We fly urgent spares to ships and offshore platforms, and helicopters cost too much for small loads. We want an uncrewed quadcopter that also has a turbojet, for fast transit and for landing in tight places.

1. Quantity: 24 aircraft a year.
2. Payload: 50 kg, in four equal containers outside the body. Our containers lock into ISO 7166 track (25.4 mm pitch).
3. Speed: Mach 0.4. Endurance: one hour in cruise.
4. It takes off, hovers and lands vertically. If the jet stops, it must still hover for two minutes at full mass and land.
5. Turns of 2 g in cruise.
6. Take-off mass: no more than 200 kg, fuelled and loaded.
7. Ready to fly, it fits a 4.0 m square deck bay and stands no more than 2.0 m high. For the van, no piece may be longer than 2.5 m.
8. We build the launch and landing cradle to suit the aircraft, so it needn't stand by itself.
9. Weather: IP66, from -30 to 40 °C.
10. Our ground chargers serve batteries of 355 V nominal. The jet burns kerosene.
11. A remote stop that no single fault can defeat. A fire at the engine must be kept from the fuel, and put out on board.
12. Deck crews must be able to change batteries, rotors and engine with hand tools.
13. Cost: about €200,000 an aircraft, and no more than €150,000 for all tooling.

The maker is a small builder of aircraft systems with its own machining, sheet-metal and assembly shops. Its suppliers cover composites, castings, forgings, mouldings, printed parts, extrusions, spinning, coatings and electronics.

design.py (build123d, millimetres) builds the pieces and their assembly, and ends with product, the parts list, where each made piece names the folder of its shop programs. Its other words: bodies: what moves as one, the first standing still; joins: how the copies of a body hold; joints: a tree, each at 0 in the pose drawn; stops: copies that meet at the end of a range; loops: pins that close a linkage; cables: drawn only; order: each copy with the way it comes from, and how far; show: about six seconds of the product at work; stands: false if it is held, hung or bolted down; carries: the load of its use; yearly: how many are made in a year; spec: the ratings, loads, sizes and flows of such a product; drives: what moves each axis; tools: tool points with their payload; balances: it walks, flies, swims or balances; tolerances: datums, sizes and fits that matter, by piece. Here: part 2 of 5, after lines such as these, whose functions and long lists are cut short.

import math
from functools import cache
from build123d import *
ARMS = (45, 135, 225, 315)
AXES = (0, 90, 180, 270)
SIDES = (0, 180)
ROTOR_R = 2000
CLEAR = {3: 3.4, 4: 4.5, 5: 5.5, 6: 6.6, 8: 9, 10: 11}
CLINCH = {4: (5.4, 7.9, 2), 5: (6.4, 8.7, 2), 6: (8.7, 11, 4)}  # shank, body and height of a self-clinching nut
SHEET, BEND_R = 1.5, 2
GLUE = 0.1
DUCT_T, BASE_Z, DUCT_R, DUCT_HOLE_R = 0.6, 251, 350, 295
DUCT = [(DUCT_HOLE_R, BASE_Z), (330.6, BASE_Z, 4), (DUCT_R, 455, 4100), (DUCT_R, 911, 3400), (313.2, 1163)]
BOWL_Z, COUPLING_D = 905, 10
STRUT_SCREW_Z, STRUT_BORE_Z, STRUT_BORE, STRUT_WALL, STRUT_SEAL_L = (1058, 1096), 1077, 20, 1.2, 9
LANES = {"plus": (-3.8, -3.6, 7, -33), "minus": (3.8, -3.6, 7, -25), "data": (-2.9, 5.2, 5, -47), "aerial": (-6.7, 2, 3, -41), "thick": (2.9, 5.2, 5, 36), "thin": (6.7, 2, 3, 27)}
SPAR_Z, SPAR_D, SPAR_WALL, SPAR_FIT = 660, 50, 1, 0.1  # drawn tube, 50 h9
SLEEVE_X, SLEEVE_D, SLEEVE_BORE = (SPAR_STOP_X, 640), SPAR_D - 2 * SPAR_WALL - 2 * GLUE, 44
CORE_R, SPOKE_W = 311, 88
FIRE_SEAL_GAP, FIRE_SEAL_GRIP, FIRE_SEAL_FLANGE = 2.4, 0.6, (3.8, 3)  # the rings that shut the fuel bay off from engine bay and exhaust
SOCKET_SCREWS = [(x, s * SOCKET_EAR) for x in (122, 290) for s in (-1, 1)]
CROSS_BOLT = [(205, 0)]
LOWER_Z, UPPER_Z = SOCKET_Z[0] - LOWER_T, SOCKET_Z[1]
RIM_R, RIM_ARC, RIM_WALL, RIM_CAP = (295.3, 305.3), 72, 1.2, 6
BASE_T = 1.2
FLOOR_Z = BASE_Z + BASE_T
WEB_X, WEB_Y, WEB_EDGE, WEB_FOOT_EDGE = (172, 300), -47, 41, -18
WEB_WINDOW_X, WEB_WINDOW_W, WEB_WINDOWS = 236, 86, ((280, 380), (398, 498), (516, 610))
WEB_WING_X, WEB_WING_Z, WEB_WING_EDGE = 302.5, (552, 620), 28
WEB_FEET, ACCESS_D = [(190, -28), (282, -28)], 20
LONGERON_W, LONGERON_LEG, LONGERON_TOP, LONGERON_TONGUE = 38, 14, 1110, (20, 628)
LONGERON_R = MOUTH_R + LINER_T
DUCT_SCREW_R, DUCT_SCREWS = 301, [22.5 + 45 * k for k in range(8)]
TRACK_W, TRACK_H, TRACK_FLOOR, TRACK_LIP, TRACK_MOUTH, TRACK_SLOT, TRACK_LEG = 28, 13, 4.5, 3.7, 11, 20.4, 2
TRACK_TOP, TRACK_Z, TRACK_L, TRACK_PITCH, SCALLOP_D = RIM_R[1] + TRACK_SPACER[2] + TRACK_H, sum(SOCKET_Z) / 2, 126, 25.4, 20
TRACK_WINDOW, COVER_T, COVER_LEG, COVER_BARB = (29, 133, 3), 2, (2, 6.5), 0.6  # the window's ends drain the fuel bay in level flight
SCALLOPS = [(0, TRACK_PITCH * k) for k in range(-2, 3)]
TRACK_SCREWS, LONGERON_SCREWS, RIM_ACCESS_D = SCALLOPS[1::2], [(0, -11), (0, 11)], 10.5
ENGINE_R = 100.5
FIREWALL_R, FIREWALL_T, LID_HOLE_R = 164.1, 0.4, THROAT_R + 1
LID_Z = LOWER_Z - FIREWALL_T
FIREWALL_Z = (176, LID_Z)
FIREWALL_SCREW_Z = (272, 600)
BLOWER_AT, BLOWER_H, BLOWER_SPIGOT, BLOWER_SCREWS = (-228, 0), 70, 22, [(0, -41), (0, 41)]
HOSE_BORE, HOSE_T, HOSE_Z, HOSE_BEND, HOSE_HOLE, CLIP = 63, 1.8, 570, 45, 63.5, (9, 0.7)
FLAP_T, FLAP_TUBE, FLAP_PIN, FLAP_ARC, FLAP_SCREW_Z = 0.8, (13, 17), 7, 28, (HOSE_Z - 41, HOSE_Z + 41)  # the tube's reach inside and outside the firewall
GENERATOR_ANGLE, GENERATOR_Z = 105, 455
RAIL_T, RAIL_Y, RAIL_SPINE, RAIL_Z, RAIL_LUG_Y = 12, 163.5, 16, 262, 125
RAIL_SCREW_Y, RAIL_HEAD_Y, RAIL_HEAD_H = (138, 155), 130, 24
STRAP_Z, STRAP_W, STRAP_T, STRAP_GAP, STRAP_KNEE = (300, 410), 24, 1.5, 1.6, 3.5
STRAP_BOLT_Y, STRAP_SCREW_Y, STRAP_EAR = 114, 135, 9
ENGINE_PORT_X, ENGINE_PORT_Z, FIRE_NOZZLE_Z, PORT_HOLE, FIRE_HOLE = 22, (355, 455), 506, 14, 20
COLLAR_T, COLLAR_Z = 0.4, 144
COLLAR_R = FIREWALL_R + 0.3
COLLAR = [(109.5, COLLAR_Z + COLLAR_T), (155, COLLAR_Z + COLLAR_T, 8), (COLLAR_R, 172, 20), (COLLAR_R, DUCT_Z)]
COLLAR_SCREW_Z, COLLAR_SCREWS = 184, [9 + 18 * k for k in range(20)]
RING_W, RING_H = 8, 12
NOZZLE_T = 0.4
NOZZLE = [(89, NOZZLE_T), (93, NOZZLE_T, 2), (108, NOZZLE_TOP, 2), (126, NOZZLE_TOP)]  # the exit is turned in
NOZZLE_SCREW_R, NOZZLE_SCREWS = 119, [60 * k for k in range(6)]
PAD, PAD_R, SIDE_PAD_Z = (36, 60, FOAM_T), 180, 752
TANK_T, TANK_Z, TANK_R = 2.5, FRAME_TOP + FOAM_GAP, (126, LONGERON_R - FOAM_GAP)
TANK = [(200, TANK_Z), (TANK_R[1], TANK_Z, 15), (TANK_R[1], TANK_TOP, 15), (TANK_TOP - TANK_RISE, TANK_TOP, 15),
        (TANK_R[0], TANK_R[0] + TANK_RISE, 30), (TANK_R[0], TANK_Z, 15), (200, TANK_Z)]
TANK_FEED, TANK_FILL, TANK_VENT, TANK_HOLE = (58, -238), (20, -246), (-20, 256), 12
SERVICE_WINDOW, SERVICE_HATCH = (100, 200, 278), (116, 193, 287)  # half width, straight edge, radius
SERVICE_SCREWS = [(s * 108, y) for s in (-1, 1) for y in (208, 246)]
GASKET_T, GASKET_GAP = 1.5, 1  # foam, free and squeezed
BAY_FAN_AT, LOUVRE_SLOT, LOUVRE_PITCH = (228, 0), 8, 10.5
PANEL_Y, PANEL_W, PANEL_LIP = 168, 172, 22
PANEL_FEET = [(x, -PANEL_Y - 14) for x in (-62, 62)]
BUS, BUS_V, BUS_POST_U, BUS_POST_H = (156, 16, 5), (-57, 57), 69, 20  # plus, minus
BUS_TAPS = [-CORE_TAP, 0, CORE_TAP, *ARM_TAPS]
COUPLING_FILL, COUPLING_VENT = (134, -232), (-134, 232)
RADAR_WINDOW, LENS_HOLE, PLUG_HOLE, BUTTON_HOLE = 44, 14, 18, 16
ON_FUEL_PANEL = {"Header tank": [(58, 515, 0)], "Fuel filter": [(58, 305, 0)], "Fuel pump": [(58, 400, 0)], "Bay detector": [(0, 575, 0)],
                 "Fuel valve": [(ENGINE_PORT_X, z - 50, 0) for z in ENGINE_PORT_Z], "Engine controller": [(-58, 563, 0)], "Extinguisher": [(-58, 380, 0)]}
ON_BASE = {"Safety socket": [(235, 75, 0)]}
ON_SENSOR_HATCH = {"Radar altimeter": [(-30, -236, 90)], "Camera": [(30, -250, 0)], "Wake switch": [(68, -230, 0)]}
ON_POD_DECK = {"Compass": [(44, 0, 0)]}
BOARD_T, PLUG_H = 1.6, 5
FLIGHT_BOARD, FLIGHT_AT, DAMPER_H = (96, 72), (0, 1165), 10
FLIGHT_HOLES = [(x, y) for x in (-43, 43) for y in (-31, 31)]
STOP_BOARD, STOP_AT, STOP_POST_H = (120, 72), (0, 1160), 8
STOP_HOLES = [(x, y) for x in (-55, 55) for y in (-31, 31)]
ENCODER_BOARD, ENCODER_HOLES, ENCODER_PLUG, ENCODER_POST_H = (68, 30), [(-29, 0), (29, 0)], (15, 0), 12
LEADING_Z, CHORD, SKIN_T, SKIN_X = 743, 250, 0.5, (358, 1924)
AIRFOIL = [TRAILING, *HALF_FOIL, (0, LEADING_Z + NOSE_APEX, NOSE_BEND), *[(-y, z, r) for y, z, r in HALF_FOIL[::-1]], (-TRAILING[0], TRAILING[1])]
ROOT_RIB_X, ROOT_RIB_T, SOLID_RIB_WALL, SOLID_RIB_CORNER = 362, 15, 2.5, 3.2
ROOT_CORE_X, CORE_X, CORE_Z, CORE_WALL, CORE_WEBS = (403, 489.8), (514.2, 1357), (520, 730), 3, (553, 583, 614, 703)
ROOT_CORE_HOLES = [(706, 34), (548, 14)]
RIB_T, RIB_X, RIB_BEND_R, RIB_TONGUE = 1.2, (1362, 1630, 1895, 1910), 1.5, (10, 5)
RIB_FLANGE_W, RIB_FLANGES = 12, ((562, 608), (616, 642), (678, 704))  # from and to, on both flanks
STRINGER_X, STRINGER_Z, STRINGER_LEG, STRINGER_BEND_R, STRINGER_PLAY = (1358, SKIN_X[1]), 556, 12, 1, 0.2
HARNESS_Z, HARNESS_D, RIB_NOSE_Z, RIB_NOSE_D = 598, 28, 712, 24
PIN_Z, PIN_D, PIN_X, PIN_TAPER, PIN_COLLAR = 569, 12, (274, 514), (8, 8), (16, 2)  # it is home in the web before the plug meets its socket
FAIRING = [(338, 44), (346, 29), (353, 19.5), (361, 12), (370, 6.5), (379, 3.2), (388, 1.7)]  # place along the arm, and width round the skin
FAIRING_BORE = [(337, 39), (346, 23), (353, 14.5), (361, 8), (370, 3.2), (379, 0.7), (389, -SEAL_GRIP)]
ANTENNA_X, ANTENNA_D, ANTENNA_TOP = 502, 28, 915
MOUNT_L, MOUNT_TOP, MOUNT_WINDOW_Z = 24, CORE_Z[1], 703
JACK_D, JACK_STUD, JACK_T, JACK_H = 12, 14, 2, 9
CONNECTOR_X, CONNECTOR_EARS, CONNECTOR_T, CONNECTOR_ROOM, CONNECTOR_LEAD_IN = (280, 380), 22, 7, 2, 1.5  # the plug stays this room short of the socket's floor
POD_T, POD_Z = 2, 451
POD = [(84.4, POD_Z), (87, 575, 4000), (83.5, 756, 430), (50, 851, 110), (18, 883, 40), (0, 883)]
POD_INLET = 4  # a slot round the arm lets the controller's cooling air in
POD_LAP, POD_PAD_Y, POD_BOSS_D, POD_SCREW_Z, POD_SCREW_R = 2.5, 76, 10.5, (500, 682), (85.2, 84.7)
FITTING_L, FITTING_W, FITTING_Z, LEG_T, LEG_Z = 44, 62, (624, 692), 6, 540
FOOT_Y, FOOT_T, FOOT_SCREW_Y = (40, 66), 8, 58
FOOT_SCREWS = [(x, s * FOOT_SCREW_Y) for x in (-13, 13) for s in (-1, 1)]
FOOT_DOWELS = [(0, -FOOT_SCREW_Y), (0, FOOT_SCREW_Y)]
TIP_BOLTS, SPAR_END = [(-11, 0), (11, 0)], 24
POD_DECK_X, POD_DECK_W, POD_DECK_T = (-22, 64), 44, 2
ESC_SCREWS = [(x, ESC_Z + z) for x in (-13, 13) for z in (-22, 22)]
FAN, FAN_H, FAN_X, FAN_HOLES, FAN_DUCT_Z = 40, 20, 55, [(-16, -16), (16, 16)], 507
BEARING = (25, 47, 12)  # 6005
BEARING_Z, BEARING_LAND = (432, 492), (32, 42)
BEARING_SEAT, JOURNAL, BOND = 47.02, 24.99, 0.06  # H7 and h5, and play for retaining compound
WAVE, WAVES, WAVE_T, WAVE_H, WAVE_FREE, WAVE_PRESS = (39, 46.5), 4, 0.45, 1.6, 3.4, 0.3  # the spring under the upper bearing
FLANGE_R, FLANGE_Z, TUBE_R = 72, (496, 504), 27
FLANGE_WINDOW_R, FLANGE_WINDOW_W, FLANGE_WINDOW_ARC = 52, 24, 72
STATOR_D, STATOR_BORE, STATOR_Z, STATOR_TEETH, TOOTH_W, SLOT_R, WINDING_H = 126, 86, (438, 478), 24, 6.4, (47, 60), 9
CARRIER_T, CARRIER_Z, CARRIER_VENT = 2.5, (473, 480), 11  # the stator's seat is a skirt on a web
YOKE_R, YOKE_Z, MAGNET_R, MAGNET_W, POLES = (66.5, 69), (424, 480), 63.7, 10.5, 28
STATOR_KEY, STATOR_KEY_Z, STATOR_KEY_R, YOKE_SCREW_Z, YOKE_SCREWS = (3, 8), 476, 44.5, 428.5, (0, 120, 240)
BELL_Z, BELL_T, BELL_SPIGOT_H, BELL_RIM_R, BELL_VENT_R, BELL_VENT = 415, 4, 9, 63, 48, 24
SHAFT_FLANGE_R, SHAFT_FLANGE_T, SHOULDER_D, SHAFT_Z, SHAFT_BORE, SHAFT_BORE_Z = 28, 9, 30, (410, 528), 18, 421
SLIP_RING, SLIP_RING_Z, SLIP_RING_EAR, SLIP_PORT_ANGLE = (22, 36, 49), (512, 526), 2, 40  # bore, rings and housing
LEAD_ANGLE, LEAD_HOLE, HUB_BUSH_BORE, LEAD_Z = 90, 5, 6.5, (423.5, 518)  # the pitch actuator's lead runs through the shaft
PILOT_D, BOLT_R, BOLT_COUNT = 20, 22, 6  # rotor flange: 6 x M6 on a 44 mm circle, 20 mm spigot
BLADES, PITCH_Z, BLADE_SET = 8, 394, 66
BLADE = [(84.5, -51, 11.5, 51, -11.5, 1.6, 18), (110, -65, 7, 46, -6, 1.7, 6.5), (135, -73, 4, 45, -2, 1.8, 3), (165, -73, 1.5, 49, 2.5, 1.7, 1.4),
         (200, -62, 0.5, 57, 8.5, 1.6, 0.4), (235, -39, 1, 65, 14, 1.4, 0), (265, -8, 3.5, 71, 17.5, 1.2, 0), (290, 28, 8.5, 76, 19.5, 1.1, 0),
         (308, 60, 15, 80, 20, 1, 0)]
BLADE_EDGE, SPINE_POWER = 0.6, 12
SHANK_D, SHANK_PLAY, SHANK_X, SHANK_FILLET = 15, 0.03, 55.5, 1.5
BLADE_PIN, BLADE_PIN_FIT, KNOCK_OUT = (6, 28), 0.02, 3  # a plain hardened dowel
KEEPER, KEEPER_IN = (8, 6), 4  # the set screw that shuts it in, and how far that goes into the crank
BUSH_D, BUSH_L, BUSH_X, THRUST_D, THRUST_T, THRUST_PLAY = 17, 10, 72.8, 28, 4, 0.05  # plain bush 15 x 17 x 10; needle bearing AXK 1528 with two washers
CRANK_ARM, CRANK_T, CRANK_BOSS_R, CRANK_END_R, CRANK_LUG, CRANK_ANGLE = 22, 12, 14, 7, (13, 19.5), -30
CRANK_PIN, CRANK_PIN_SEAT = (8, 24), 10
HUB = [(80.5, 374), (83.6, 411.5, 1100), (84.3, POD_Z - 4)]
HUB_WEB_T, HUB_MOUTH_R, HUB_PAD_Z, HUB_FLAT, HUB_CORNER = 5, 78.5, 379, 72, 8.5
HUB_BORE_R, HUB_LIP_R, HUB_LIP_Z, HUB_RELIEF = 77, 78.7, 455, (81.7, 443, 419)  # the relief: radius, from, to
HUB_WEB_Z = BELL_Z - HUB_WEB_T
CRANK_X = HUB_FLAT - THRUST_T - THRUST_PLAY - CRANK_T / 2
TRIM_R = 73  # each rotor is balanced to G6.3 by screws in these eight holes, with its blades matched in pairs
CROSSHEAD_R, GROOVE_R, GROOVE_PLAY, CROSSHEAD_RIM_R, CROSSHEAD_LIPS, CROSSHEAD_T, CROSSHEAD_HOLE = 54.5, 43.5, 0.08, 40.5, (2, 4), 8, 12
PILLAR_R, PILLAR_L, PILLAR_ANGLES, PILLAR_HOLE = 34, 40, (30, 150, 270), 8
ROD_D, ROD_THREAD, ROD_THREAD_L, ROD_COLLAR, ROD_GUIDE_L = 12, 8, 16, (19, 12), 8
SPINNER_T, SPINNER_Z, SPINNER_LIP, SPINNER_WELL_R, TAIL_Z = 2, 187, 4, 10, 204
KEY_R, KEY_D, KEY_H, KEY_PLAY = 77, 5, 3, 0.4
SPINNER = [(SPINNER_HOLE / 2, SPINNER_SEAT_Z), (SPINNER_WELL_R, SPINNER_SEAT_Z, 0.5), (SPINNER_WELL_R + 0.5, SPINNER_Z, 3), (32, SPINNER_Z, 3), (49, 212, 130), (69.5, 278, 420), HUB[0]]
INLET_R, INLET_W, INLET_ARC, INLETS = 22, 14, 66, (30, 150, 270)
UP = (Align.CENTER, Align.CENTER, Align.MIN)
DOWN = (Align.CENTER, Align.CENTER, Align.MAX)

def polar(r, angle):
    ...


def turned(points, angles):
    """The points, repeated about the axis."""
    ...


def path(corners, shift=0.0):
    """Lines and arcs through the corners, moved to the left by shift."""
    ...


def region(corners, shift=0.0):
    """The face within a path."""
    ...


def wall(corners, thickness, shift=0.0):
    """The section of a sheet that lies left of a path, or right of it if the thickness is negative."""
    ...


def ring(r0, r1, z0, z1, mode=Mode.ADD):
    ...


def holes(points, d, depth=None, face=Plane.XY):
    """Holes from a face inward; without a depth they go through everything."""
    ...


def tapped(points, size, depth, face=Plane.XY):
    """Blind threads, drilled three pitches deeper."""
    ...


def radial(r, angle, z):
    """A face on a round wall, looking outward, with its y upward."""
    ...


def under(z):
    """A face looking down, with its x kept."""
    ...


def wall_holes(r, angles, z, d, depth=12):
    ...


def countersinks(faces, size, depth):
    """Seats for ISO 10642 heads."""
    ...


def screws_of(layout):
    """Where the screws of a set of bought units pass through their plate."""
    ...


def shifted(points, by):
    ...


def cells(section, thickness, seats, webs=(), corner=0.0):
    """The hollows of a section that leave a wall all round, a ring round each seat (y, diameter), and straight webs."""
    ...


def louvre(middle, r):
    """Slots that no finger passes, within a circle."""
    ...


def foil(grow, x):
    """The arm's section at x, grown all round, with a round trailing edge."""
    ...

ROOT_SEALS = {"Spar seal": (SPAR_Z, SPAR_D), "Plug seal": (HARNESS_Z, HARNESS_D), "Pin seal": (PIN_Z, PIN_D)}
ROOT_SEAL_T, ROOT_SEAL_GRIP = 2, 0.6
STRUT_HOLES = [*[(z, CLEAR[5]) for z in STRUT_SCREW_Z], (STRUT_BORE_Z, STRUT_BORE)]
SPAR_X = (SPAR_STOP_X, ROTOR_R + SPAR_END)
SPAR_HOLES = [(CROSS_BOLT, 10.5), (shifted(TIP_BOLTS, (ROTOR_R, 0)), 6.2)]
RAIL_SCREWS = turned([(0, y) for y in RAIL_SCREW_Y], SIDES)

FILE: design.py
def make_frame_web():
    """Hangs the base from the frame; its wing takes the arm's connector and twist pin."""
    (x0, x1), outer = WEB_X, BEND_R + SHEET
    with BuildPart() as web:
        channel = wall([(WEB_EDGE, LOWER_Z), (WEB_Y, LOWER_Z, outer), (WEB_Y, FLOOR_Z, outer), (WEB_FOOT_EDGE, FLOOR_Z)], SHEET)
        extrude(Plane.YZ.offset(x0) * channel, x1 - x0, dir=(1, 0, 0))
        wing = wall([(x1 - 5, WEB_Y), (WEB_WING_X + SHEET, WEB_Y, outer), (WEB_WING_X + SHEET, WEB_WING_EDGE)], SHEET)
        extrude(Plane.XY.offset(WEB_WING_Z[0]) * wing, WEB_WING_Z[1] - WEB_WING_Z[0], dir=(0, 0, 1))
        with BuildSketch(Plane.XZ.offset(-WEB_Y)):
            for z0, z1 in WEB_WINDOWS:
                with Locations((WEB_WINDOW_X, (z0 + z1) / 2)):
                    RectangleRounded(WEB_WINDOW_W, z1 - z0, 16)
        extrude(amount=3, both=True, mode=Mode.SUBTRACT)
        head, foot, side = Plane.XY.offset(LOWER_Z), Plane.XY.offset(FLOOR_Z + SHEET), Plane.YZ.offset(WEB_WING_X + SHEET)
        holes(SOCKET_SCREWS[2:], CLEAR[6], SHEET, head)
        holes(CROSS_BOLT, CLEAR[10], SHEET, head)
        holes(WEB_FEET, CLINCH[5][0], SHEET, foot)
        holes([(0, HARNESS_Z)], HARNESS_D + 0.25, SHEET, side)
        holes([(s * CONNECTOR_EARS, HARNESS_Z) for s in (-1, 1)], CLEAR[4], SHEET, side)
        holes([(0, PIN_Z)], PIN_D + 0.25, SHEET, side)
    return web.part


def make_longeron():
    """Carries a strut and the liner. It stands on a rim, and its tongue reaches down the rim's inside and holds the track's nuts."""
    half, outer, r, (width, toe) = LONGERON_W / 2, BEND_R + SHEET, LONGERON_R, LONGERON_TONGUE
    with BuildPart() as longeron:
        channel = wall([(r + LONGERON_LEG, half), (r, half, outer), (r, -half, outer), (r + LONGERON_LEG, -half)], SHEET)
        extrude(Plane.XY.offset(UPPER_Z) * channel, LONGERON_TOP - UPPER_Z, dir=(0, 0, 1))
        with Locations((r, 0, toe)):
            Box(SHEET, width, UPPER_Z - toe, align=(Align.MIN, Align.CENTER, Align.MIN))
        holes(TRACK_SCREWS, CLINCH[6][0], face=radial(r, 0, TRACK_Z))
        holes(LONGERON_SCREWS, CLINCH[5][0], face=radial(r, 0, TRACK_Z))
        for z, d in STRUT_HOLES:
            wall_holes(r, [0], z, d)
    return longeron.part


def service_outline(half, edge, r):
    with BuildSketch() as outline:
        Circle(r)
        with Locations((0, edge)):
            Rectangle(2 * half, r, align=(Align.CENTER, Align.MIN), mode=Mode.INTERSECT)
        fillet(outline.vertices(), 5)
    return outline.sketch


HATCH_NUTS = turned(SERVICE_SCREWS, [180])
BAY_FAN_SCREWS = shifted(FAN_HOLES, BAY_FAN_AT)


def make_base_plate():
    """The floor of the fuel bay, with a service window and the inlets of blower and bay fan. What spills on it runs off its rim to the duct's drains."""
    windows = [Rot(0, 0, 180) * service_outline(*SERVICE_WINDOW), louvre(BLOWER_AT, HOSE_BORE / 2 - 2), louvre(BAY_FAN_AT, FAN / 2 - 2)]
    with BuildPart() as base:
        with BuildSketch():
            Circle(CORE_R)
            Circle(FIREWALL_R + FIRE_SEAL_GAP, mode=Mode.SUBTRACT)
            add(windows, mode=Mode.SUBTRACT)
        extrude(amount=BASE_T)
        holes(turned(CROSS_BOLT, ARMS), ACCESS_D)
        holes(turned(WEB_FEET, ARMS) + PANEL_FEET, CLEAR[5])
        holes([COUPLING_FILL, COUPLING_VENT], COUPLING_D + 0.5)
        holes(HATCH_NUTS, CLINCH[5][0])
        holes([polar(DUCT_SCREW_R, a) for a in DUCT_SCREWS], CLINCH[4][0])
        holes(screws_of(ON_BASE) + shifted(BLOWER_SCREWS, BLOWER_AT), CLEAR[4])
        holes(BAY_FAN_SCREWS, CLEAR[3])
        holes([ON_BASE["Safety socket"][0][:2]], PLUG_HOLE)
    return base.part


def make_service_gasket():
    with BuildPart() as gasket:
        extrude(service_outline(*SERVICE_HATCH) - service_outline(*SERVICE_WINDOW), GASKET_T)
        holes(SERVICE_SCREWS, CLEAR[5])
    return gasket.part


def make_sensor_hatch():
    """Comes down with altimeter, camera and wake switch, and opens the way to the fuel filter."""
    with BuildPart() as hatch:
        extrude(Rot(0, 0, 180) * service_outline(*SERVICE_HATCH), BASE_T)
        with BuildSketch():
            with Locations(ON_SENSOR_HATCH["Radar altimeter"][0][:2]):
                RectangleRounded(RADAR_WINDOW, RADAR_WINDOW, 6)
        extrude(amount=BASE_T, mode=Mode.SUBTRACT)
        holes(HATCH_NUTS, CLEAR[5])
        holes(screws_of(ON_SENSOR_HATCH), CLEAR[4])
        holes([ON_SENSOR_HATCH["Wake switch"][0][:2]], BUTTON_HOLE)
        holes([ON_SENSOR_HATCH["Camera"][0][:2]], LENS_HOLE)
    return hatch.part


TRACK_DEPTH = TRACK_TOP - TRACK_H - math.sqrt(RIM_R[1] ** 2 - (TRACK_W / 2 - TRACK_LEG) ** 2)


def track_section():
    """The track's head, on two legs that reach in to the rim."""
    w = TRACK_W / 2
    half = [(w - TRACK_LEG, 0), (w - TRACK_LEG, -TRACK_DEPTH), (w, -TRACK_DEPTH), (w, TRACK_H - 1), (w - 1, TRACK_H), (TRACK_MOUTH / 2, TRACK_H),
            (TRACK_MOUTH / 2, TRACK_H - TRACK_LIP), (TRACK_SLOT / 2, TRACK_H - TRACK_LIP), (TRACK_SLOT / 2, TRACK_FLOOR)]
    return half + [(-y, z) for y, z in half[::-1]]


def make_cargo_track():
    """Lies along y, and holds one container in all directions. It goes in through the duct's window."""
    with BuildPart() as track:
        extrude(Plane.XZ * region(track_section()), TRACK_L / 2, both=True)
        holes(SCALLOPS, SCALLOP_D, TRACK_H - TRACK_FLOOR, Plane.XY.offset(TRACK_H))
        countersinks([Plane((x, y, TRACK_FLOOR)) for x, y in TRACK_SCREWS], 6, TRACK_FLOOR)
    return track.part


# ---------------------------------------------------------------- engine bay and exhaust

def make_engine_rail():
    spine = RAIL_Y - RAIL_SPINE
    edge = [(spine, RAIL_Z)]
    for z in STRAP_Z:
        edge += [(spine, z - 22, 8), (RAIL_LUG_Y, z - 12, 5), (RAIL_LUG_Y, z + 12, 5), (spine, z + 22, 8)]
    edge += [(spine, LID_Z - 2 * RAIL_HEAD_H, 10), (RAIL_HEAD_Y, LID_Z - RAIL_HEAD_H, 10), (RAIL_HEAD_Y, LID_Z), (RAIL_Y, LID_Z), (RAIL_Y, RAIL_Z)]
    with BuildPart() as rail:
        extrude(Plane.YZ * region(edge), RAIL_T / 2, both=True)
        holes([(STRAP_SCREW_Y, z) for z in STRAP_Z], 6, face=Plane.YZ)
        tapped([(0, y) for y in RAIL_SCREW_Y], 6, 15, Plane.XY.offset(LID_Z))
        for z in FIREWALL_SCREW_Z:
            tapped([(0, 0)], 4, 9, radial(RAIL_Y, 90, z))
    return rail.part


def strap_path():
    """Half a band round the engine. Its long ear is screwed to a rail; its short ear is drawn toward the other half's long one, across a gap that stays open."""
    def end(ear, tip, side):
        angle = math.asin((ear + STRAP_T + STRAP_KNEE) / ENGINE_R)
        half = (math.pi / 2 - angle) / 2
        knee = (ENGINE_R - ear * math.sin(angle)) / math.cos(angle)
        return [(ear, side * tip), (ear, side * knee, STRAP_KNEE), (ENGINE_R, side * ENGINE_R * math.tan(half), ENGINE_R)]
    return end(RAIL_T / 2, STRAP_SCREW_Y + STRAP_EAR, 1) + end(STRAP_GAP - RAIL_T / 2, STRAP_BOLT_Y + STRAP_EAR, -1)[::-1]


def make_engine_strap():
    with BuildPart() as strap:
        extrude(wall(strap_path(), STRAP_T), STRAP_W / 2, both=True)
        holes([(y, 0) for y in (-STRAP_BOLT_Y, STRAP_BOLT_Y, STRAP_SCREW_Y)], CLEAR[6], face=Plane.YZ)
    return strap.part


ENGINE_PORTS = [(s * ENGINE_PORT_X, z) for s in (1, -1) for z in ENGINE_PORT_Z]
FIRE_NOZZLE, FIRE_DETECTOR = ((s * ENGINE_PORT_X, FIRE_NOZZLE_Z) for s in (-1, 1))
FIREWALL_PORTS = [(ENGINE_PORTS, PORT_HOLE), ([FIRE_NOZZLE, FIRE_DETECTOR], FIRE_HOLE)]


def make_firewall():
    with BuildPart() as firewall:
        ring(FIREWALL_R - FIREWALL_T, FIREWALL_R, *FIREWALL_Z)
        wall_holes(FIREWALL_R, COLLAR_SCREWS, COLLAR_SCREW_Z, CLEAR[6])
        for z in FIREWALL_SCREW_Z:
            wall_holes(FIREWALL_R, AXES[1::2], z, CLEAR[4])
        for points, d in FIREWALL_PORTS:
            holes(points, d, 12, radial(PANEL_Y, -90, 0))
        wall_holes(FIREWALL_R, [GENERATOR_ANGLE], GENERATOR_Z, PORT_HOLE)
        wall_holes(FIREWALL_R, [180], HOSE_Z, HOSE_HOLE)
        for z in FLAP_SCREW_Z:
            wall_holes(FIREWALL_R, [180], z, CLEAR[4])
    return firewall.part


def make_firewall_lid():
    """Shuts the engine bay off from the frame and the tank. Its outer seam and the firewall's ports get a bead of fire sealant"""
    with BuildPart() as lid:
        ring(LID_HOLE_R, FIREWALL_R, 0, FIREWALL_T)
        holes(turned(SOCKET_SCREWS[:2], ARMS) + RAIL_SCREWS, CLEAR[6])
    return lid.part


RING_R = FIREWALL_R - FIREWALL_T - 0.05


def make_collar_ring():
    with BuildPart() as hoop:
        ring(RING_R - RING_W, RING_R, -RING_H / 2, RING_H / 2)
        wall_holes(RING_R, COLLAR_SCREWS, 0, 6, 3 * RING_W)
    return hoop.part


def make_exhaust_collar():
    with BuildPart() as collar:
        revolve(Plane.XZ * wall(COLLAR, -COLLAR_T), Axis.Z)
        wall_holes(COLLAR_R, COLLAR_SCREWS, COLLAR_SCREW_Z, CLEAR[6])
        holes([polar(NOZZLE_SCREW_R, a) for a in NOZZLE_SCREWS], CLEAR[4])
    return collar.part


def make_nozzle():
    """A shroud round the engine's own nozzle: the blower's air leaves the engine bay between the two."""
    with BuildPart() as nozzle:
        revolve(Plane.XZ * wall(NOZZLE, -NOZZLE_T), Axis.Z)
        holes([polar(NOZZLE_SCREW_R, a) for a in NOZZLE_SCREWS], CLEAR[4])
    return nozzle.part


def make_fuel_tank():
    with BuildPart() as tank:
        revolve(Plane.XZ * region(TANK), Axis.Z)
        revolve(Plane.XZ * region(TANK, TANK_T), Axis.Z, mode=Mode.SUBTRACT)
        holes([TANK_FEED, TANK_FILL, TANK_VENT], TANK_HOLE, 3 * TANK_T, Plane.XY.offset(TANK_Z + 2 * TANK_T))
    return tank.part


def make_tank_pad():
    with BuildPart() as pad:
        with BuildSketch():
            RectangleRounded(*PAD[:2], 5)
        extrude(amount=PAD[2])
    return pad.part


PANEL_FACE = radial(PANEL_Y + SHEET, -90, 0)


def make_fuel_panel():
    """An upright equipment panel between base and frame."""
    outer, edge = BEND_R + SHEET, -PANEL_Y - PANEL_LIP
    with BuildPart() as sheet:
        channel = wall([(edge, FLOOR_Z), (-PANEL_Y, FLOOR_Z, outer), (-PANEL_Y, LOWER_Z, outer), (edge, LOWER_Z)], SHEET)
        extrude(Plane.YZ * channel, PANEL_W / 2, both=True)
        holes(PANEL_FEET, CLINCH[5][0])
        for points, d in ((screws_of(ON_FUEL_PANEL), CLINCH[4][0]), (ENGINE_PORTS, PORT_HOLE), ([FIRE_NOZZLE, FIRE_DETECTOR], COUPLING_D + 0.5)):
            holes(points, d, SHEET, PANEL_FACE)
    return sheet.part


def make_busbar():
    with BuildPart() as bar:
        with BuildSketch():
            RectangleRounded(*BUS[:2], 3)
        extrude(amount=BUS[2])
        holes([(s * BUS_POST_U, 0) for s in (-1, 1)], CLEAR[5])
        holes([(u, 0) for u in BUS_TAPS], 5)
    return bar.part


def board(size, screws):
    with BuildPart() as plate:
        with BuildSketch():
            RectangleRounded(*size, 3)
        extrude(amount=BOARD_T)
        holes(screws, 3.2)
    return plate.part


def make_flight_board():
    return board(FLIGHT_BOARD, FLIGHT_HOLES)


def make_stop_board():
    return board(STOP_BOARD, STOP_HOLES)


def make_encoder_board():
    return board(ENCODER_BOARD, ENCODER_HOLES)


# ---------------------------------------------------------------- arm

def tube(span, d, thickness, cross_holes):
    with BuildPart() as length:
        with BuildSketch(Plane.YZ.offset(span[0])):
            Circle(d / 2)
            Circle(d / 2 - thickness, mode=Mode.SUBTRACT)
        extrude(amount=span[1] - span[0])
        for points, hole in cross_holes:
            holes(points, hole)
    return length.part


def make_spar():
    return tube(SPAR_X, SPAR_D, SPAR_WALL, SPAR_HOLES)


def make_spar_sleeve():
    """Doubles the spar until the skin has taken over: a rotor's 500 N give 180 MPa at the socket's mouth."""
    return tube(SLEEVE_X, SLEEVE_D, (SLEEVE_D - SLEEVE_BORE) / 2, SPAR_HOLES[:1])


def flank(z):
    """Where a flange meets the glue on the skin's inside."""
    edges = Wire(path(AIRFOIL, SKIN_T + GLUE))
    return Vector(edges.intersect(Axis((0, z, 0), (1, 0, 0))).vertices().sort_by(Axis.X)[-1].X, z)


SOLID_SEATS = [(SPAR_Z, SPAR_D + 2 * GLUE), (HARNESS_Z, HARNESS_D + 2 * GLUE), (PIN_Z, PIN_D + 2 * GLUE)]


def core_outline():
    """The room inside the skin and its glue, without the edges, which are stiff by themselves."""
    tail = path(AIRFOIL)[0] @ 0.1
    with BuildSketch() as outline:
        add(region([(tail.X, tail.Y), *AIRFOIL[1:-1], (-tail.X, tail.Y)], SKIN_T + GLUE))
        with Locations((0, sum(CORE_Z) / 2)):
            Rectangle(CHORD, CORE_Z[1] - CORE_Z[0], mode=Mode.INTERSECT)
    return outline.sketch.face()


def solid_rib_windows(top):
    """The windows of a solid rib, up to the height top."""
    below = split(core_outline(), Plane.XZ.offset(-top - SOLID_RIB_WALL), Keep.TOP, mode=Mode.PRIVATE).face()
    return cells(below, SOLID_RIB_WALL, SOLID_SEATS, corner=SOLID_RIB_CORNER)


def solid_rib(thickness, top):
    outline, windows = core_outline(), solid_rib_windows(top)
    with BuildPart() as rib:
        with BuildSketch(Plane.YZ):
            add(outline)
            add(windows, mode=Mode.SUBTRACT)
        extrude(amount=thickness / 2, both=True)
        for z, d in SOLID_SEATS:
            holes([(0, z)], d, face=Plane.YZ)
    return rib.part


ROOT_RIB_ROOF, MOUNT_ROOF = CORE_Z[1] - 2 * SOLID_RIB_WALL, MOUNT_TOP - JACK_STUD


def make_root_rib():
    """With the rod's mount, 133 further out, it hands the skin's moment to the spar: 5 kN at a rotor's 500 N, or 2.1 MPa on its bond."""
    return solid_rib(ROOT_RIB_T, ROOT_RIB_ROOF)


def core_section():
    outline = core_outline()
    hollows = cells(outline, CORE_WALL, SOLID_SEATS[:1], CORE_WEBS, 1)
    with BuildSketch() as section:
        add(outline)
        add(hollows, mode=Mode.SUBTRACT)
        with Locations((0, SPAR_Z)):
            Circle(SPAR_D / 2 + GLUE, mode=Mode.SUBTRACT)
    return section.sketch.face()


def make_arm_core():
    """Backs the skin wherever the lift bends it hard, and ties it to the spar. With no free span over 30, the skin bears 4 g without buckling."""
    section = core_section()
    with BuildPart() as core:
        extrude(Plane.YZ.offset(CORE_X[0]) * section, CORE_X[1] - CORE_X[0], dir=(1, 0, 0))
    return core.part


def make_root_core():
    """Backs the skin between the two solid ribs. The rod's lead passes round the spar in the gap before it."""
    outline = core_outline()
    with BuildPart() as core:
        extrude(Plane.YZ.offset(ROOT_CORE_X[0]) * outline, ROOT_CORE_X[1] - ROOT_CORE_X[0], dir=(1, 0, 0))
        for z, d in SOLID_SEATS + ROOT_CORE_HOLES:
            holes([(0, z)], d, face=Plane.YZ)
    return core.part

def make_rib():
    """Six flanges carry the skin. The tongue in the stringer's slot gives it its place and its angle on the spar."""
    outer, (tongue_w, tongue_l) = RIB_BEND_R + RIB_T, RIB_TONGUE
    flanges = [(Vector(0, s * a.X, a.Y), Vector(0, s * b.X, b.Y), s) for a, b in (map(flank, span) for span in RIB_FLANGES) for s in (-1, 1)]
    tail = path(AIRFOIL)[0] @ 0.3
    section = wall([(-outer - 3, 0), (0, 0, outer), (0, RIB_FLANGE_W)], RIB_T)
    with BuildPart() as rib:
        with BuildSketch(Plane.YZ):
            add(region([(tail.X, tail.Y), *AIRFOIL[1:-1], (-tail.X, tail.Y)], SKIN_T + GLUE + outer + 0.5))
            with Locations((0, STRINGER_Z)):
                Rectangle(CHORD, CHORD, align=(Align.CENTER, Align.MAX), mode=Mode.SUBTRACT)
                Rectangle(tongue_w, tongue_l, align=(Align.CENTER, Align.MAX))
        extrude(amount=RIB_T)
        for start, end, side in flanges:
            outward = (end - start).cross(Vector(side, 0, 0))
            extrude(Plane(start, x_dir=outward, z_dir=outward.cross(Vector(1, 0, 0))) * section, (end - start).length, dir=(end - start).normalized())
        for z, d in [*SOLID_SEATS, (RIB_NOSE_Z, RIB_NOSE_D)]:
            holes([(0, z)], d, face=Plane.YZ)
    return rib.part


def make_stringer():
    """A channel between the two flanks, which halves their flat panels and holds the trailing edge shut."""
    (knee, _, _), (toe, low, _), outer = flank(STRINGER_Z), flank(STRINGER_Z - STRINGER_LEG), STRINGER_BEND_R + SKIN_T
    with BuildPart() as stringer:
        channel = wall([(toe, low), (knee, STRINGER_Z, outer), (-knee, STRINGER_Z, outer), (-toe, low)], SKIN_T)
        extrude(Plane.YZ.offset(STRINGER_X[0]) * channel, STRINGER_X[1] - STRINGER_X[0], dir=(1, 0, 0))
        with Locations(*[(x + RIB_T / 2, 0, STRINGER_Z) for x in RIB_X]):
            Box(RIB_T + STRINGER_PLAY, RIB_TONGUE[0] + STRINGER_PLAY, 4 * SKIN_T, mode=Mode.SUBTRACT)
    return stringer.part


def twist_pin_profile():
    """The tapered end and the bonded end, each from its tip to the collar's rim."""
    (x0, x1), r, (tip, taper), (collar, thickness) = PIN_X, PIN_D / 2, PIN_TAPER, PIN_COLLAR
    inner = [(tip / 2, x0), (r, x0 + taper), (r, ROOT_RIB_X - thickness), (collar / 2, ROOT_RIB_X - thickness)]
    return inner, [(r - 0.5, x1), (r, x1 - 0.5), (r, ROOT_RIB_X), (collar / 2, ROOT_RIB_X)]


def make_twist_pin():
    inner, outer = twist_pin_profile()
    with BuildPart() as pin:
        revolve(Plane.XZ * region([(0, PIN_X[0]), *inner, *outer[::-1], (0, PIN_X[1])]), Axis.Z)
    return pin.part


def make_arm_skin():
    """One thin sheet, rolled round the nose. It is sprung open, laid over the glued cores and ribs from the front, and pressed shut."""
    with BuildPart() as skin:
        # A bead of epoxy closes the trailing edge
        extrude(Plane.YZ.offset(SKIN_X[0]) * wall(AIRFOIL, SKIN_T), SKIN_X[1] - SKIN_X[0], dir=(1, 0, 0))
        holes([(ANTENNA_X, 0)], ANTENNA_D + 0.5, LEADING_Z + 1 - MOUNT_TOP, Plane.XY.offset(LEADING_Z + 1))
    return skin.part


def fairing_skin():
    return loft([foil(grow, x) for x, grow in FAIRING], mode=Mode.PRIVATE)


def fairing_bore():
    return loft([foil(grow, x) for x, grow in FAIRING_BORE], mode=Mode.PRIVATE)


def make_root_fairing():
    """The fillet between duct and arm: a hollow rubber boot whose lip seals on the skin."""
    with BuildPart() as fairing:
        add(fairing_skin())
        add(fairing_bore(), mode=Mode.SUBTRACT)
        revolve(Plane.XZ.rotated((0, 0, 180)) * region([(0, DUCT[1][1]), *DUCT[1:], (0, DUCT[-1][1])], -DUCT_T - GLUE), Axis.Z, mode=Mode.SUBTRACT)
    return fairing.part


def make_antenna_mount():
    """The second solid rib, with the hole for the antenna's jack in its nose."""
    rib = solid_rib(MOUNT_L, MOUNT_ROOF)
    with BuildPart() as mount:
        add(rib)
        holes([(0, 0)], JACK_D, MOUNT_TOP - MOUNT_WINDOW_Z, Plane.XY.offset(MOUNT_TOP))
    return mount.part


# ---------------------------------------------------------------- pod

def fitting_section():
    """The head round the spar, and two legs that reach past the controller to the motor."""
    half, foot = FITTING_W / 2, FLANGE_Z[1]
    outside = [(FOOT_Y[0], foot), (FOOT_Y[1], foot), (FOOT_Y[1], foot + FOOT_T, 2), (FOOT_Y[0] + 4, foot + FOOT_T, 7), (half, LEG_Z + 2, 20), (half, FITTING_Z[1], 5)]
    inside = [(half - LEG_T, FITTING_Z[0], 7), (half - LEG_T, LEG_Z, 20)]
    right = [*inside, *outside]
    return region([(0, FITTING_Z[0]), *right, *[(-c[0], *c[1:]) for c in right[::-1]], (0, FITTING_Z[0])])


def make_tip_fitting():
    half = FITTING_W / 2
    with BuildPart() as fitting:
        extrude(Plane.YZ * fitting_section(), FITTING_L / 2, both=True)
        holes([(0, SPAR_Z)], SPAR_D + SPAR_FIT, face=Plane.YZ)
        with Locations(radial(FITTING_L / 2, 180, SPAR_Z)):
            Cone(SPAR_D / 2, SPAR_D / 2 + 1, 1, align=DOWN, mode=Mode.SUBTRACT)
        holes(TIP_BOLTS, CLEAR[6], FITTING_Z[1] - SPAR_Z, Plane.XY.offset(FITTING_Z[1]))
        holes(TIP_BOLTS, 6, SPAR_Z - FITTING_Z[0] + 1, Plane.XY.offset(SPAR_Z))
        holes(FOOT_SCREWS, CLEAR[6])
        holes(FOOT_DOWELS, 4.1)
        holes(ESC_SCREWS, CLEAR[4], LEG_T, radial(half, -90, 0))
        for angle in AXES[1::2]:
            tapped([(0, 0)], 4, 8, radial(half, angle, POD_SCREW_Z[1]))
    return fitting.part


def make_pod_deck():
    with BuildPart() as deck:
        with BuildSketch():
            with Locations((sum(POD_DECK_X) / 2, 0)):
                RectangleRounded(POD_DECK_X[1] - POD_DECK_X[0], POD_DECK_W, 5)
        extrude(amount=POD_DECK_T)
        holes(TIP_BOLTS, CLEAR[6])
        holes(screws_of(ON_POD_DECK), CLEAR[4])
    return deck.part


POD_BOSSES = list(zip(POD_SCREW_Z, (FLANGE_R, POD_PAD_Y), POD_SCREW_R))


def arm_window():
    return foil(POD_INLET, SKIN_X[1] - ROTOR_R + POD_INLET)


def pod_shell(tongue):
    """Half a pod, the cover of its avionics bay. One boss sits on the motor's flange, the other on a standoff."""
    seam = POD[:-1] + [(-c[0], *c[1:]) for c in POD[-2::-1]]
    with BuildPart() as shell:
        revolve(Plane.XZ * wall(POD, POD_T), Axis.Z, 180)
        if tongue:
            extrude(Plane.XZ * wall(seam, POD_T / 2 - 0.1, POD_T / 2 + 0.1), POD_LAP, dir=(0, -1, 0))
            with Locations((-ROTOR_R + SKIN_X[1], 0, LEADING_Z - CHORD / 2)):
                Box(30, 2 * POD_LAP, CHORD + 2 * POD_INLET + 10, align=(Align.CENTER, Align.MAX, Align.CENTER), mode=Mode.SUBTRACT)
        else:
            extrude(Plane.XZ * wall([(POD[0][0], POD_Z - 1), *seam[1:-1], (-POD[0][0], POD_Z - 1)], POD_T, POD_T / 2 - 0.1), POD_LAP + 0.2, dir=(0, 1, 0), mode=Mode.SUBTRACT)
        for z, seat, head in POD_BOSSES:
            with Locations(radial(seat, 90, z)):
                Cone(POD_BOSS_D / 2, POD_BOSS_D / 2 + 0.25, head - POD_T / 2 - seat, align=UP)
            countersinks([radial(head, 90, z)], 4, 20)
        extrude(arm_window(), 30, dir=(-1, 0, 0), mode=Mode.SUBTRACT)
    return shell.part


def make_pod_shell():
    return pod_shell(True)


def make_pod_cover():
    with BuildPart() as cover:
        add(pod_shell(False))
        mirror(about=Plane.XZ, mode=Mode.REPLACE)
    return cover.part


def motor_base_profile():
    """Outside from the lower end up, then the bore from the upper end down."""
    seat, (z0, z1), skirt = BEARING_SEAT / 2, BEARING_Z, (STATOR_BORE - BOND) / 2
    land, top, stop = BEARING_LAND[1] / 2, FLANGE_Z[1], SLOT_R[0] - 1.5
    outside = [(TUBE_R, z0), (TUBE_R, STATOR_Z[0]), (skirt - 0.6, STATOR_Z[0]), (skirt, STATOR_Z[0] + 2), (skirt, STATOR_Z[1]), (stop, STATOR_Z[1]), (stop, FLANGE_Z[0]),
               (FLANGE_R - 0.5, FLANGE_Z[0]), (FLANGE_R, FLANGE_Z[0] + 0.5), (FLANGE_R, top - 0.5), (FLANGE_R - 0.5, top)]
    bore = [(seat + 0.5, top), (seat, top - 0.5), (seat, z1 - WAVE_H), (land, z1 - WAVE_H), (land, z0 + BEARING[2]), (seat, z0 + BEARING[2]), (seat, z0 + 0.5), (seat + 0.5, z0)]
    return outside, bore


SKIRT_R, NECK_R = STATOR_BORE / 2 - CARRIER_T, TUBE_R + 1
CARRIER_VENTS = [polar((NECK_R + SKIRT_R) / 2, a) for a in range(0, 360, 60)]


def flange_windows():
    with BuildSketch() as windows:
        for angle in SIDES:
            SlotArc(Edge.make_circle(FLANGE_WINDOW_R, start_angle=angle - FLANGE_WINDOW_ARC / 2, end_angle=angle + FLANGE_WINDOW_ARC / 2), FLANGE_WINDOW_W)
    return windows.sketch


def make_motor_base():
    """The lower bearing is bonded in and takes the thrust both ways; the upper one slides, and a wave spring preloads the two."""
    with BuildPart() as base:
        outside, bore = motor_base_profile()
        revolve(Plane.XZ * region(outside + bore), Axis.Z)
        ring(TUBE_R, SKIRT_R, STATOR_Z[0], CARRIER_Z[0], Mode.SUBTRACT)
        ring(NECK_R, SLOT_R[0], CARRIER_Z[1], FLANGE_Z[0], Mode.SUBTRACT)
        holes(CARRIER_VENTS, CARRIER_VENT, CARRIER_Z[1] - CARRIER_Z[0], Plane.XY.offset(CARRIER_Z[1]))
        top = Plane.XY.offset(FLANGE_Z[1])
        extrude(top * flange_windows(), FLANGE_Z[1] - FLANGE_Z[0], dir=(0, 0, -1), mode=Mode.SUBTRACT)
        holes(FOOT_SCREWS, 6)
        holes(FOOT_DOWELS, 4)
        tapped(ENCODER_HOLES, 3, 7, top)
        holes([(0, 0)], STATOR_KEY[0], STATOR_KEY[1], radial(STATOR_BORE / 2, 90, STATOR_KEY_Z))
        for angle in AXES[1::2]:
            tapped([(0, 0)], 4, 8, radial(FLANGE_R, angle, POD_SCREW_Z[0]))
    return base.part


FLANGE_BOLTS = [polar(BOLT_R, 360 * k / BOLT_COUNT) for k in range(BOLT_COUNT)]
BELL_SCREWS = [polar(BOLT_R, a) for a in PILLAR_ANGLES]
SHAFT_FLANGE_Z = BELL_Z + BELL_T


def shaft_profile():
    """The pilot end and the bearing end, each from its tip to the flange's rim."""
    r, pilot, stub, (z0, z1), face = JOURNAL / 2, PILOT_D / 2 - 0.01, (SLIP_RING[0] - BOND) / 2, SHAFT_Z, SHAFT_FLANGE_Z + SHAFT_FLANGE_T
    short = [(pilot - 1, z0), (pilot, z0 + 1), (pilot, SHAFT_FLANGE_Z), (SHAFT_FLANGE_R, SHAFT_FLANGE_Z)]
    long = [(stub - 0.5, z1), (stub, z1 - 0.5), (stub, SLIP_RING_Z[0]), (r - 1, SLIP_RING_Z[0]), (r, SLIP_RING_Z[0] - 1), (r, BEARING_Z[0]),
            (SHOULDER_D / 2, BEARING_Z[0]), (SHOULDER_D / 2, face), (SHAFT_FLANGE_R, face)]
    return short, long


LEAD_HOLES = [(radial(r, LEAD_ANGLE, z), r - SHAFT_BORE / 2 + 2) for r, z in zip((SHAFT_FLANGE_R, SLIP_RING[0] / 2), LEAD_Z)]


def make_motor_shaft():
    with BuildPart() as shaft:
        short, long = shaft_profile()
        revolve(Plane.XZ * region([(0, SHAFT_Z[0]), *short, *long[::-1], (0, SHAFT_Z[1])]), Axis.Z)
        holes([(0, 0)], SHAFT_BORE, SHAFT_Z[1] - SHAFT_BORE_Z, Plane.XY.offset(SHAFT_Z[1]))
        holes(FLANGE_BOLTS, 6)
        holes(BELL_SCREWS, 4)
        for face, depth in LEAD_HOLES:
            holes([(0, 0)], LEAD_HOLE, depth, face)
    return shaft.part


SPACER_L = BEARING_Z[1] - BEARING_Z[0] - BEARING[2]


def make_bearing_spacer():
    with BuildPart() as spacer:
        ring(BEARING[0] / 2 + 0.25, SHOULDER_D / 2, 0, SPACER_L)
    return spacer.part


def bell_profile():
    """Outside from the open end down, then the hollow from the middle out."""
    spigot, top = YOKE_R[0] - BOND / 2, YOKE_Z[0] + BELL_SPIGOT_H
    outside = [(spigot - 0.5, top), (spigot, top - 1), (spigot, YOKE_Z[0]), (YOKE_R[1], YOKE_Z[0]), (YOKE_R[1], BELL_Z)]
    hollow = [(PILOT_D / 2, BELL_Z), (PILOT_D / 2, SHAFT_FLANGE_Z - 0.6), (PILOT_D / 2 + 0.6, SHAFT_FLANGE_Z), (BELL_RIM_R, SHAFT_FLANGE_Z, 2), (BELL_RIM_R, top)]
    return outside, hollow


BELL_VENTS = [polar(BELL_VENT_R, 360 * k / BOLT_COUNT) for k in range(BOLT_COUNT)]
PILLARS = [polar(PILLAR_R, a) for a in PILLAR_ANGLES]
PASSAGES = [polar(PILLAR_R, a + 180) for a in PILLAR_ANGLES]  # for cooling air and the actuator's lead
BELL_SEATS = [Plane((*p, BELL_Z), z_dir=(0, 0, -1)) for p in BELL_SCREWS]


def make_motor_bell():
    with BuildPart() as bell:
        outside, hollow = bell_profile()
        revolve(Plane.XZ * region(outside + hollow), Axis.Z)
        holes(FLANGE_BOLTS, CLEAR[6])
        holes(BELL_VENTS, BELL_VENT)
        holes(PILLARS + PASSAGES, PILLAR_HOLE)
        countersinks(BELL_SEATS, 4, BELL_T)
        wall_holes(YOKE_R[0], YOKE_SCREWS, YOKE_SCREW_Z, 3)
    return bell.part


# ---------------------------------------------------------------- rotor

BLADE_ANGLES = [360 * k / BLADES for k in range(BLADES)]
CORNER_ANGLES = [a + 180 / BLADES for a in BLADE_ANGLES]
SHANK_SEATS = [radial(HUB[-1][0], a, PITCH_Z) for a in BLADE_ANGLES]
TRIM_HOLES = [polar(TRIM_R, a) for a in CORNER_ANGLES]
KEY_AT = polar(KEY_R, CORNER_ANGLES[0])


def hub_hollows():
    """The mouth for the spinner, and the upper hollow from its lip to the pilot hole."""
    pilot = PILOT_D / 2
    mouth = [(HUB_MOUTH_R, HUB[0][1]), (HUB_MOUTH_R, HUB_PAD_Z), (pilot, HUB_PAD_Z)]
    upper = [(HUB_BORE_R, HUB_LIP_Z), (HUB_BORE_R, BELL_Z, 0.4), (pilot + 0.6, BELL_Z), (pilot, BELL_Z - 0.6)]
    return mouth, upper


def hub_pocket():
    """A flat for each blade's thrust bearing."""
    with BuildSketch() as pocket:
        RegularPolygon(HUB_FLAT, BLADES, major_radius=False, rotation=CORNER_ANGLES[0])
        fillet(pocket.vertices(), HUB_CORNER)
    return pocket.sketch.face()


def make_hub():
    """A ring that takes the blades' pull, on a web. It throws the cooling air of motor and controller out between its lip and the pod."""
    (mouth, upper), pocket = hub_hollows(), hub_pocket()
    with BuildPart() as hub:
        revolve(Plane.XZ * region([*HUB, (HUB_LIP_R, HUB[-1][1]), (HUB_LIP_R, HUB_LIP_Z), *upper, *mouth[::-1]]), Axis.Z)
        ring(HUB_BORE_R - 1, *HUB_RELIEF, Mode.SUBTRACT)
        extrude(Plane.XY.offset(HUB_PAD_Z) * pocket, HUB_WEB_Z - HUB_PAD_Z, dir=(0, 0, 1), mode=Mode.SUBTRACT)
        for seat in SHANK_SEATS:
            holes([(0, 0)], BUSH_D, HUB[-1][0] - HUB_FLAT + 1, seat)
        for points, d in ((FLANGE_BOLTS, CLEAR[6]), (BELL_VENTS, BELL_VENT), (PASSAGES, PILLAR_HOLE), (PILLARS, 5), (TRIM_HOLES, 4)):
            holes(points, d, HUB_WEB_T, Plane.XY.offset(BELL_Z))
        holes([KEY_AT], KEY_D, HUB_PAD_Z - HUB[0][1], Plane.XY.offset(HUB_PAD_Z))
    return hub.part


def blade_section(x, lead_y, lead_z, trail_y, trail_z, thickness, spine):
    """A thin lens with a spine along its middle, alike at both edges because the thrust reverses."""
    lead, trail, places = Vector(x, lead_y, lead_z), Vector(x, trail_y, trail_z), [k / 20 for k in range(21)]

    def side(way):
        lens = [4 * t * (1 - t) for t in places]
        heights = [(BLADE_EDGE + (thickness - BLADE_EDGE) * share + spine * share ** SPINE_POWER) / 2 for share in lens]
        return Edge.make_spline([lead + (trail - lead) * t + Vector(0, 0, way * h) for t, h in zip(places, heights)], parameters=places)

    upper, lower = side(1), side(-1)
    return Face(Wire([upper, Edge.make_line(upper @ 1, lower @ 1), lower, Edge.make_line(lower @ 0, upper @ 0)]))


def shank_profile():
    r, root = (SHANK_D - SHANK_PLAY) / 2, BLADE[0][0]
    return [(r - 0.5, SHANK_X), (r, SHANK_X + 0.5), (r, root, SHANK_FILLET), (r + SHANK_FILLET, root)]


def pin_face(hand):
    """Where the blade's pin enters a shank; hand 1 turns clockwise seen from the nose."""
    return Plane(Rot(hand * (BLADE_SET + CRANK_ANGLE), 0, 0) * under(-SHANK_D / 2).location * Pos(CRANK_X, 0, 0))


@cache
def blade_blank():
    with BuildPart() as blade:
        loft([blade_section(*row) for row in BLADE])
        profile, inside = [(c[1], c[0], *c[2:]) for c in shank_profile()], BLADE[0][0] + 0.5
        revolve(region([(SHANK_X, 0), *profile, (inside, SHANK_D / 2), (inside, 0)]), Axis.X)
    return blade.part


def make_blade_cw():
    with BuildPart() as blade:
        add(blade_blank())
        holes([(0, 0)], BLADE_PIN[0] + BLADE_PIN_FIT, SHANK_D, pin_face(1))
    return blade.part


def make_blade_ccw():
    with BuildPart() as blade:
        add(make_blade_cw())
        mirror(about=Plane.XZ, mode=Mode.REPLACE)
    return blade.part


def crank_outline():
    """The arm points along y; the lug under the boss takes the keeper."""
    lean = math.degrees(math.asin((CRANK_BOSS_R - CRANK_END_R) / CRANK_ARM))
    with BuildSketch() as outline:
        Circle(CRANK_BOSS_R)
        with Locations((CRANK_ARM, 0)):
            Circle(CRANK_END_R)
        (x0, y0), (x1, y1) = polar(CRANK_BOSS_R, 90 - lean), polar(CRANK_END_R, 90 - lean)
        Polygon((x0, -y0), (CRANK_ARM + x1, -y1), (CRANK_ARM + x1, y1), (x0, y0), align=None)
        Rectangle(*CRANK_LUG, align=(Align.CENTER, Align.MAX))
        fillet([v for v in outline.vertices() if abs(abs(v.X) - CRANK_LUG[0] / 2) < 0.01 and -CRANK_LUG[1] + 1 < v.Y < 0], 4.5)
    return outline.sketch.face()


KEEPER_Z, KEEPER_DRILL = KEEPER_IN - CRANK_LUG[1], (6.8, KEEPER[1] + 2)
PIN_HOLE, DRILL_POINT = (BLADE_PIN[0] + BLADE_PIN_FIT, KEEPER_IN + BLADE_PIN[1] - 0.3), 1.8  # the pin's chamfer sits in the drill's point


def make_crank():
    """Keeps its blade in the hub, against the thrust bearing, and turns it. A plain dowel, fitted in crank and shank, carries pull and twist: 140 MPa of shear
    at 6000 rpm. It is shut in between the floor of its hole and the keeper. The crank pin's hole is blind too, so that spinning seats the pin."""
    with BuildPart() as crank:
        extrude(Plane.YZ * crank_outline(), CRANK_T / 2, both=True)
        holes([(0, 0)], SHANK_D, face=Plane.YZ)
        holes([(-CRANK_ARM, 0)], CRANK_PIN[0], CRANK_PIN_SEAT, radial(CRANK_T / 2, 180, 0))
        holes([(CRANK_ARM, 0)], KNOCK_OUT, face=Plane.YZ)
        for d, depth in (PIN_HOLE, KEEPER, KEEPER_DRILL):
            holes([(0, 0)], d, depth, under(-CRANK_LUG[1]))
        with Locations((0, 0, PIN_HOLE[1] - CRANK_LUG[1])):
            Cone(PIN_HOLE[0] / 2, 0, DRILL_POINT, align=UP, mode=Mode.SUBTRACT)
        holes([(0, 0)], KNOCK_OUT, CRANK_BOSS_R, Plane.XY.offset(CRANK_BOSS_R))
    return crank.part


def make_crank_ccw():
    with BuildPart() as crank:
        add(make_crank())
        mirror(about=Plane.XZ, mode=Mode.REPLACE)
    return crank.part


GROOVE_Z = (CROSSHEAD_LIPS[0], CROSSHEAD_LIPS[0] + CRANK_PIN[0] + GROOVE_PLAY)
CROSSHEAD_H = GROOVE_Z[1] + CROSSHEAD_LIPS[1]


def make_crosshead():
    """The eight crank pins run greased in its groove. The spinning blades push it up, toward the flat pitch. The rotor's bolts are driven through it."""
    with BuildPart() as crosshead:
        ring(ROD_THREAD / 2 + 0.05, CROSSHEAD_R, 0, CROSSHEAD_H)
        ring(GROOVE_R, CROSSHEAD_R, *GROOVE_Z, Mode.SUBTRACT)
        ring(0, CROSSHEAD_RIM_R, CROSSHEAD_T, CROSSHEAD_H, Mode.SUBTRACT)
        holes(FLANGE_BOLTS + PILLARS + PASSAGES, CROSSHEAD_HOLE)
    return crosshead.part


def make_spinner():
    """Centred in the hub by its lip, driven by a key, and pressed home by a rubber cushion on the actuator's tail. Its slots let cooling air in and rain out."""
    (rim, z), lip = SPINNER[-1], HUB_MOUTH_R - 0.15
    with BuildPart() as spinner:
        with BuildSketch(Plane.XZ):
            add(wall(SPINNER, SPINNER_T))
            with Locations((0, z)):
                Rectangle(2 * rim, SPINNER_LIP, align=(Align.MIN, Align.MIN), mode=Mode.SUBTRACT)
            Polygon((lip - 1.9, z - 30), (rim - 1, z - 1), (rim - 1, z), (lip, z), (lip - 0.1, z + SPINNER_LIP - 1), (lip - 0.5, z + SPINNER_LIP),
                    (lip - 1.5, z + SPINNER_LIP), align=None)
        revolve(axis=Axis.Z)
        with BuildSketch(Plane.XY.offset(z)):
            with Locations(KEY_AT):
                Circle((KEY_D - KEY_PLAY) / 2)
            Circle(lip - 1, mode=Mode.SUBTRACT)
        extrude(amount=KEY_H)
        with BuildSketch(Plane.XY.offset(SPINNER_Z)):
            for angle in INLETS:
                SlotArc(Edge.make_circle(INLET_R, start_angle=angle - INLET_ARC / 2, end_angle=angle + INLET_ARC / 2), INLET_W)
        extrude(amount=SPINNER_T, mode=Mode.SUBTRACT)
    return spinner.part


# ---------------------------------------------------------------- bought parts

HEADS = {"ISO4762": {3: 5.5, 4: 7, 5: 8.5, 6: 10, 8: 13, 10: 16}, "ISO7380": {3: 5.7, 4: 7.6, 5: 9.5, 6: 10.5}}
KEYS = {3: 2, 4: 2.5, 5: 3, 6: 4, 8: 5, 10: 8}
WASHER = (6.4, 18, 1.6)  # ISO 7093, M6
HOT_NUT_H = {4: 4.2, 6: 6}  # all-metal lock nuts, DIN 980


@cache
def make_screw(name):
    standard, size = name.split(" M")
    d, length = map(int, size.split("x"))
    tip = [(0, -length), (d / 2 - 0.4, -length), (d / 2, -length + 0.4)]
    with BuildPart() as screw:
        if standard == "ISO10642":
            top, head = 0, [(d / 2, -0.62 * d), (1.12 * d, 0)]
        elif standard == "ISO7380":
            r = HEADS[standard][d] / 2
            top, head = 0.55 * d, [(d / 2, 0), (r, 0), (r, 0.1 * d), (0.78 * r, 0.36 * d), (0.48 * r, 0.55 * d)]
        else:
            r = HEADS[standard][d] / 2
            top, head = d, [(d / 2, 0), (r, 0), (r, 0.9 * d), (0.9 * r, d)]
        revolve(Plane.XZ * region([*tip, *head, (0, top)]), Axis.Z)
        with BuildSketch(Plane.XY.offset(top)):
            RegularPolygon(KEYS[d] / 2, 6, major_radius=False)
        extrude(amount=-0.4 * d, mode=Mode.SUBTRACT)
    return screw.part


def make_nut(d, flats, height):
    with BuildPart() as nut:
        with BuildSketch():
            RegularPolygon(flats / 2, 6, major_radius=False)
            Circle(d / 2, mode=Mode.SUBTRACT)
        extrude(amount=height)
    return nut.part


def make_clinch_nut(d):
    shank, body, height = CLINCH[d]
    with BuildPart() as nut:
        ring(d / 2, body / 2, 0, height)
        ring(d / 2, shank / 2, -0.9, 0)
    return nut.part


def make_sleeve(bore, outside, length):
    """A bearing ring, standoff, insulator, damper, washer or band."""
    with BuildPart() as sleeve:
        ring(bore / 2, outside / 2, 0, length)
    return sleeve.part


def make_bush(bore, hole, length):
    """A rubber lead-through, a little larger than its hole."""
    with BuildPart() as bush:
        ring(bore / 2, hole / 2 + 0.3, -length, 0)
        ring(bore / 2, hole / 2 + 2, 0, 1)
    return bush.part


def make_root_seal(name):
    """Closes one of the duct's holes on what the arm puts through it."""
    d = ROOT_SEALS[name][1]
    return make_bush(d - 2 * ROOT_SEAL_GRIP, d + 2 * ROOT_SEAL_T, 2 * ROOT_SEAL_T)


def make_fire_seal(r, depth):
    """A rubber ring that is squeezed by a fifth between a round wall and a plate's bore. Its flange is bedded in sealant on the plate."""
    width, height = FIRE_SEAL_FLANGE
    with BuildPart() as seal:
        ring(r, r + FIRE_SEAL_GAP + FIRE_SEAL_GRIP, -depth, 0)
        ring(r, r + width, 0, height)
    return seal.part


def make_strut_seal():
    """A rubber insert that grips each of the six leads, and seals in the wall and in the strut's bore."""
    bush = make_bush(0, STRUT_BORE, STRUT_SEAL_L)
    with BuildPart() as seal:
        add(bush)
        for y, z, d, _ in LANES.values():
            holes([(y, z)], d)
    return seal.part


def make_keeper():
    d, length = KEEPER
    with BuildPart() as screw:
        Cylinder(d / 2, length, align=DOWN)
        chamfer(screw.edges().sort_by(Axis.Z)[0], 0.6)
        with BuildSketch():
            RegularPolygon(2, 6, major_radius=False)
        extrude(amount=-3, mode=Mode.SUBTRACT)
    return screw.part


def make_track_cover():
    """A length of rubber strip whose two barbed legs snap under the track's lips."""
    (leg, length), mouth, w = COVER_LEG, TRACK_MOUTH / 2, TRACK_W / 2 + 0.3
    half = [(mouth - leg, 0), (mouth - leg, -length), (mouth - leg / 2, -length), (mouth + COVER_BARB, -TRACK_LIP), (mouth, -TRACK_LIP), (mouth, 0), (w, 0), (w, COVER_T)]
    with BuildPart() as cover:
        extrude(Plane.XZ * region(half + [(-x, z) for x, z in half[::-1]]), TRACK_L / 2, both=True)
    return cover.part


BLOWER_PORT = radial(HOSE_BORE / 2 + HOSE_T, -60, BLOWER_H / 2)
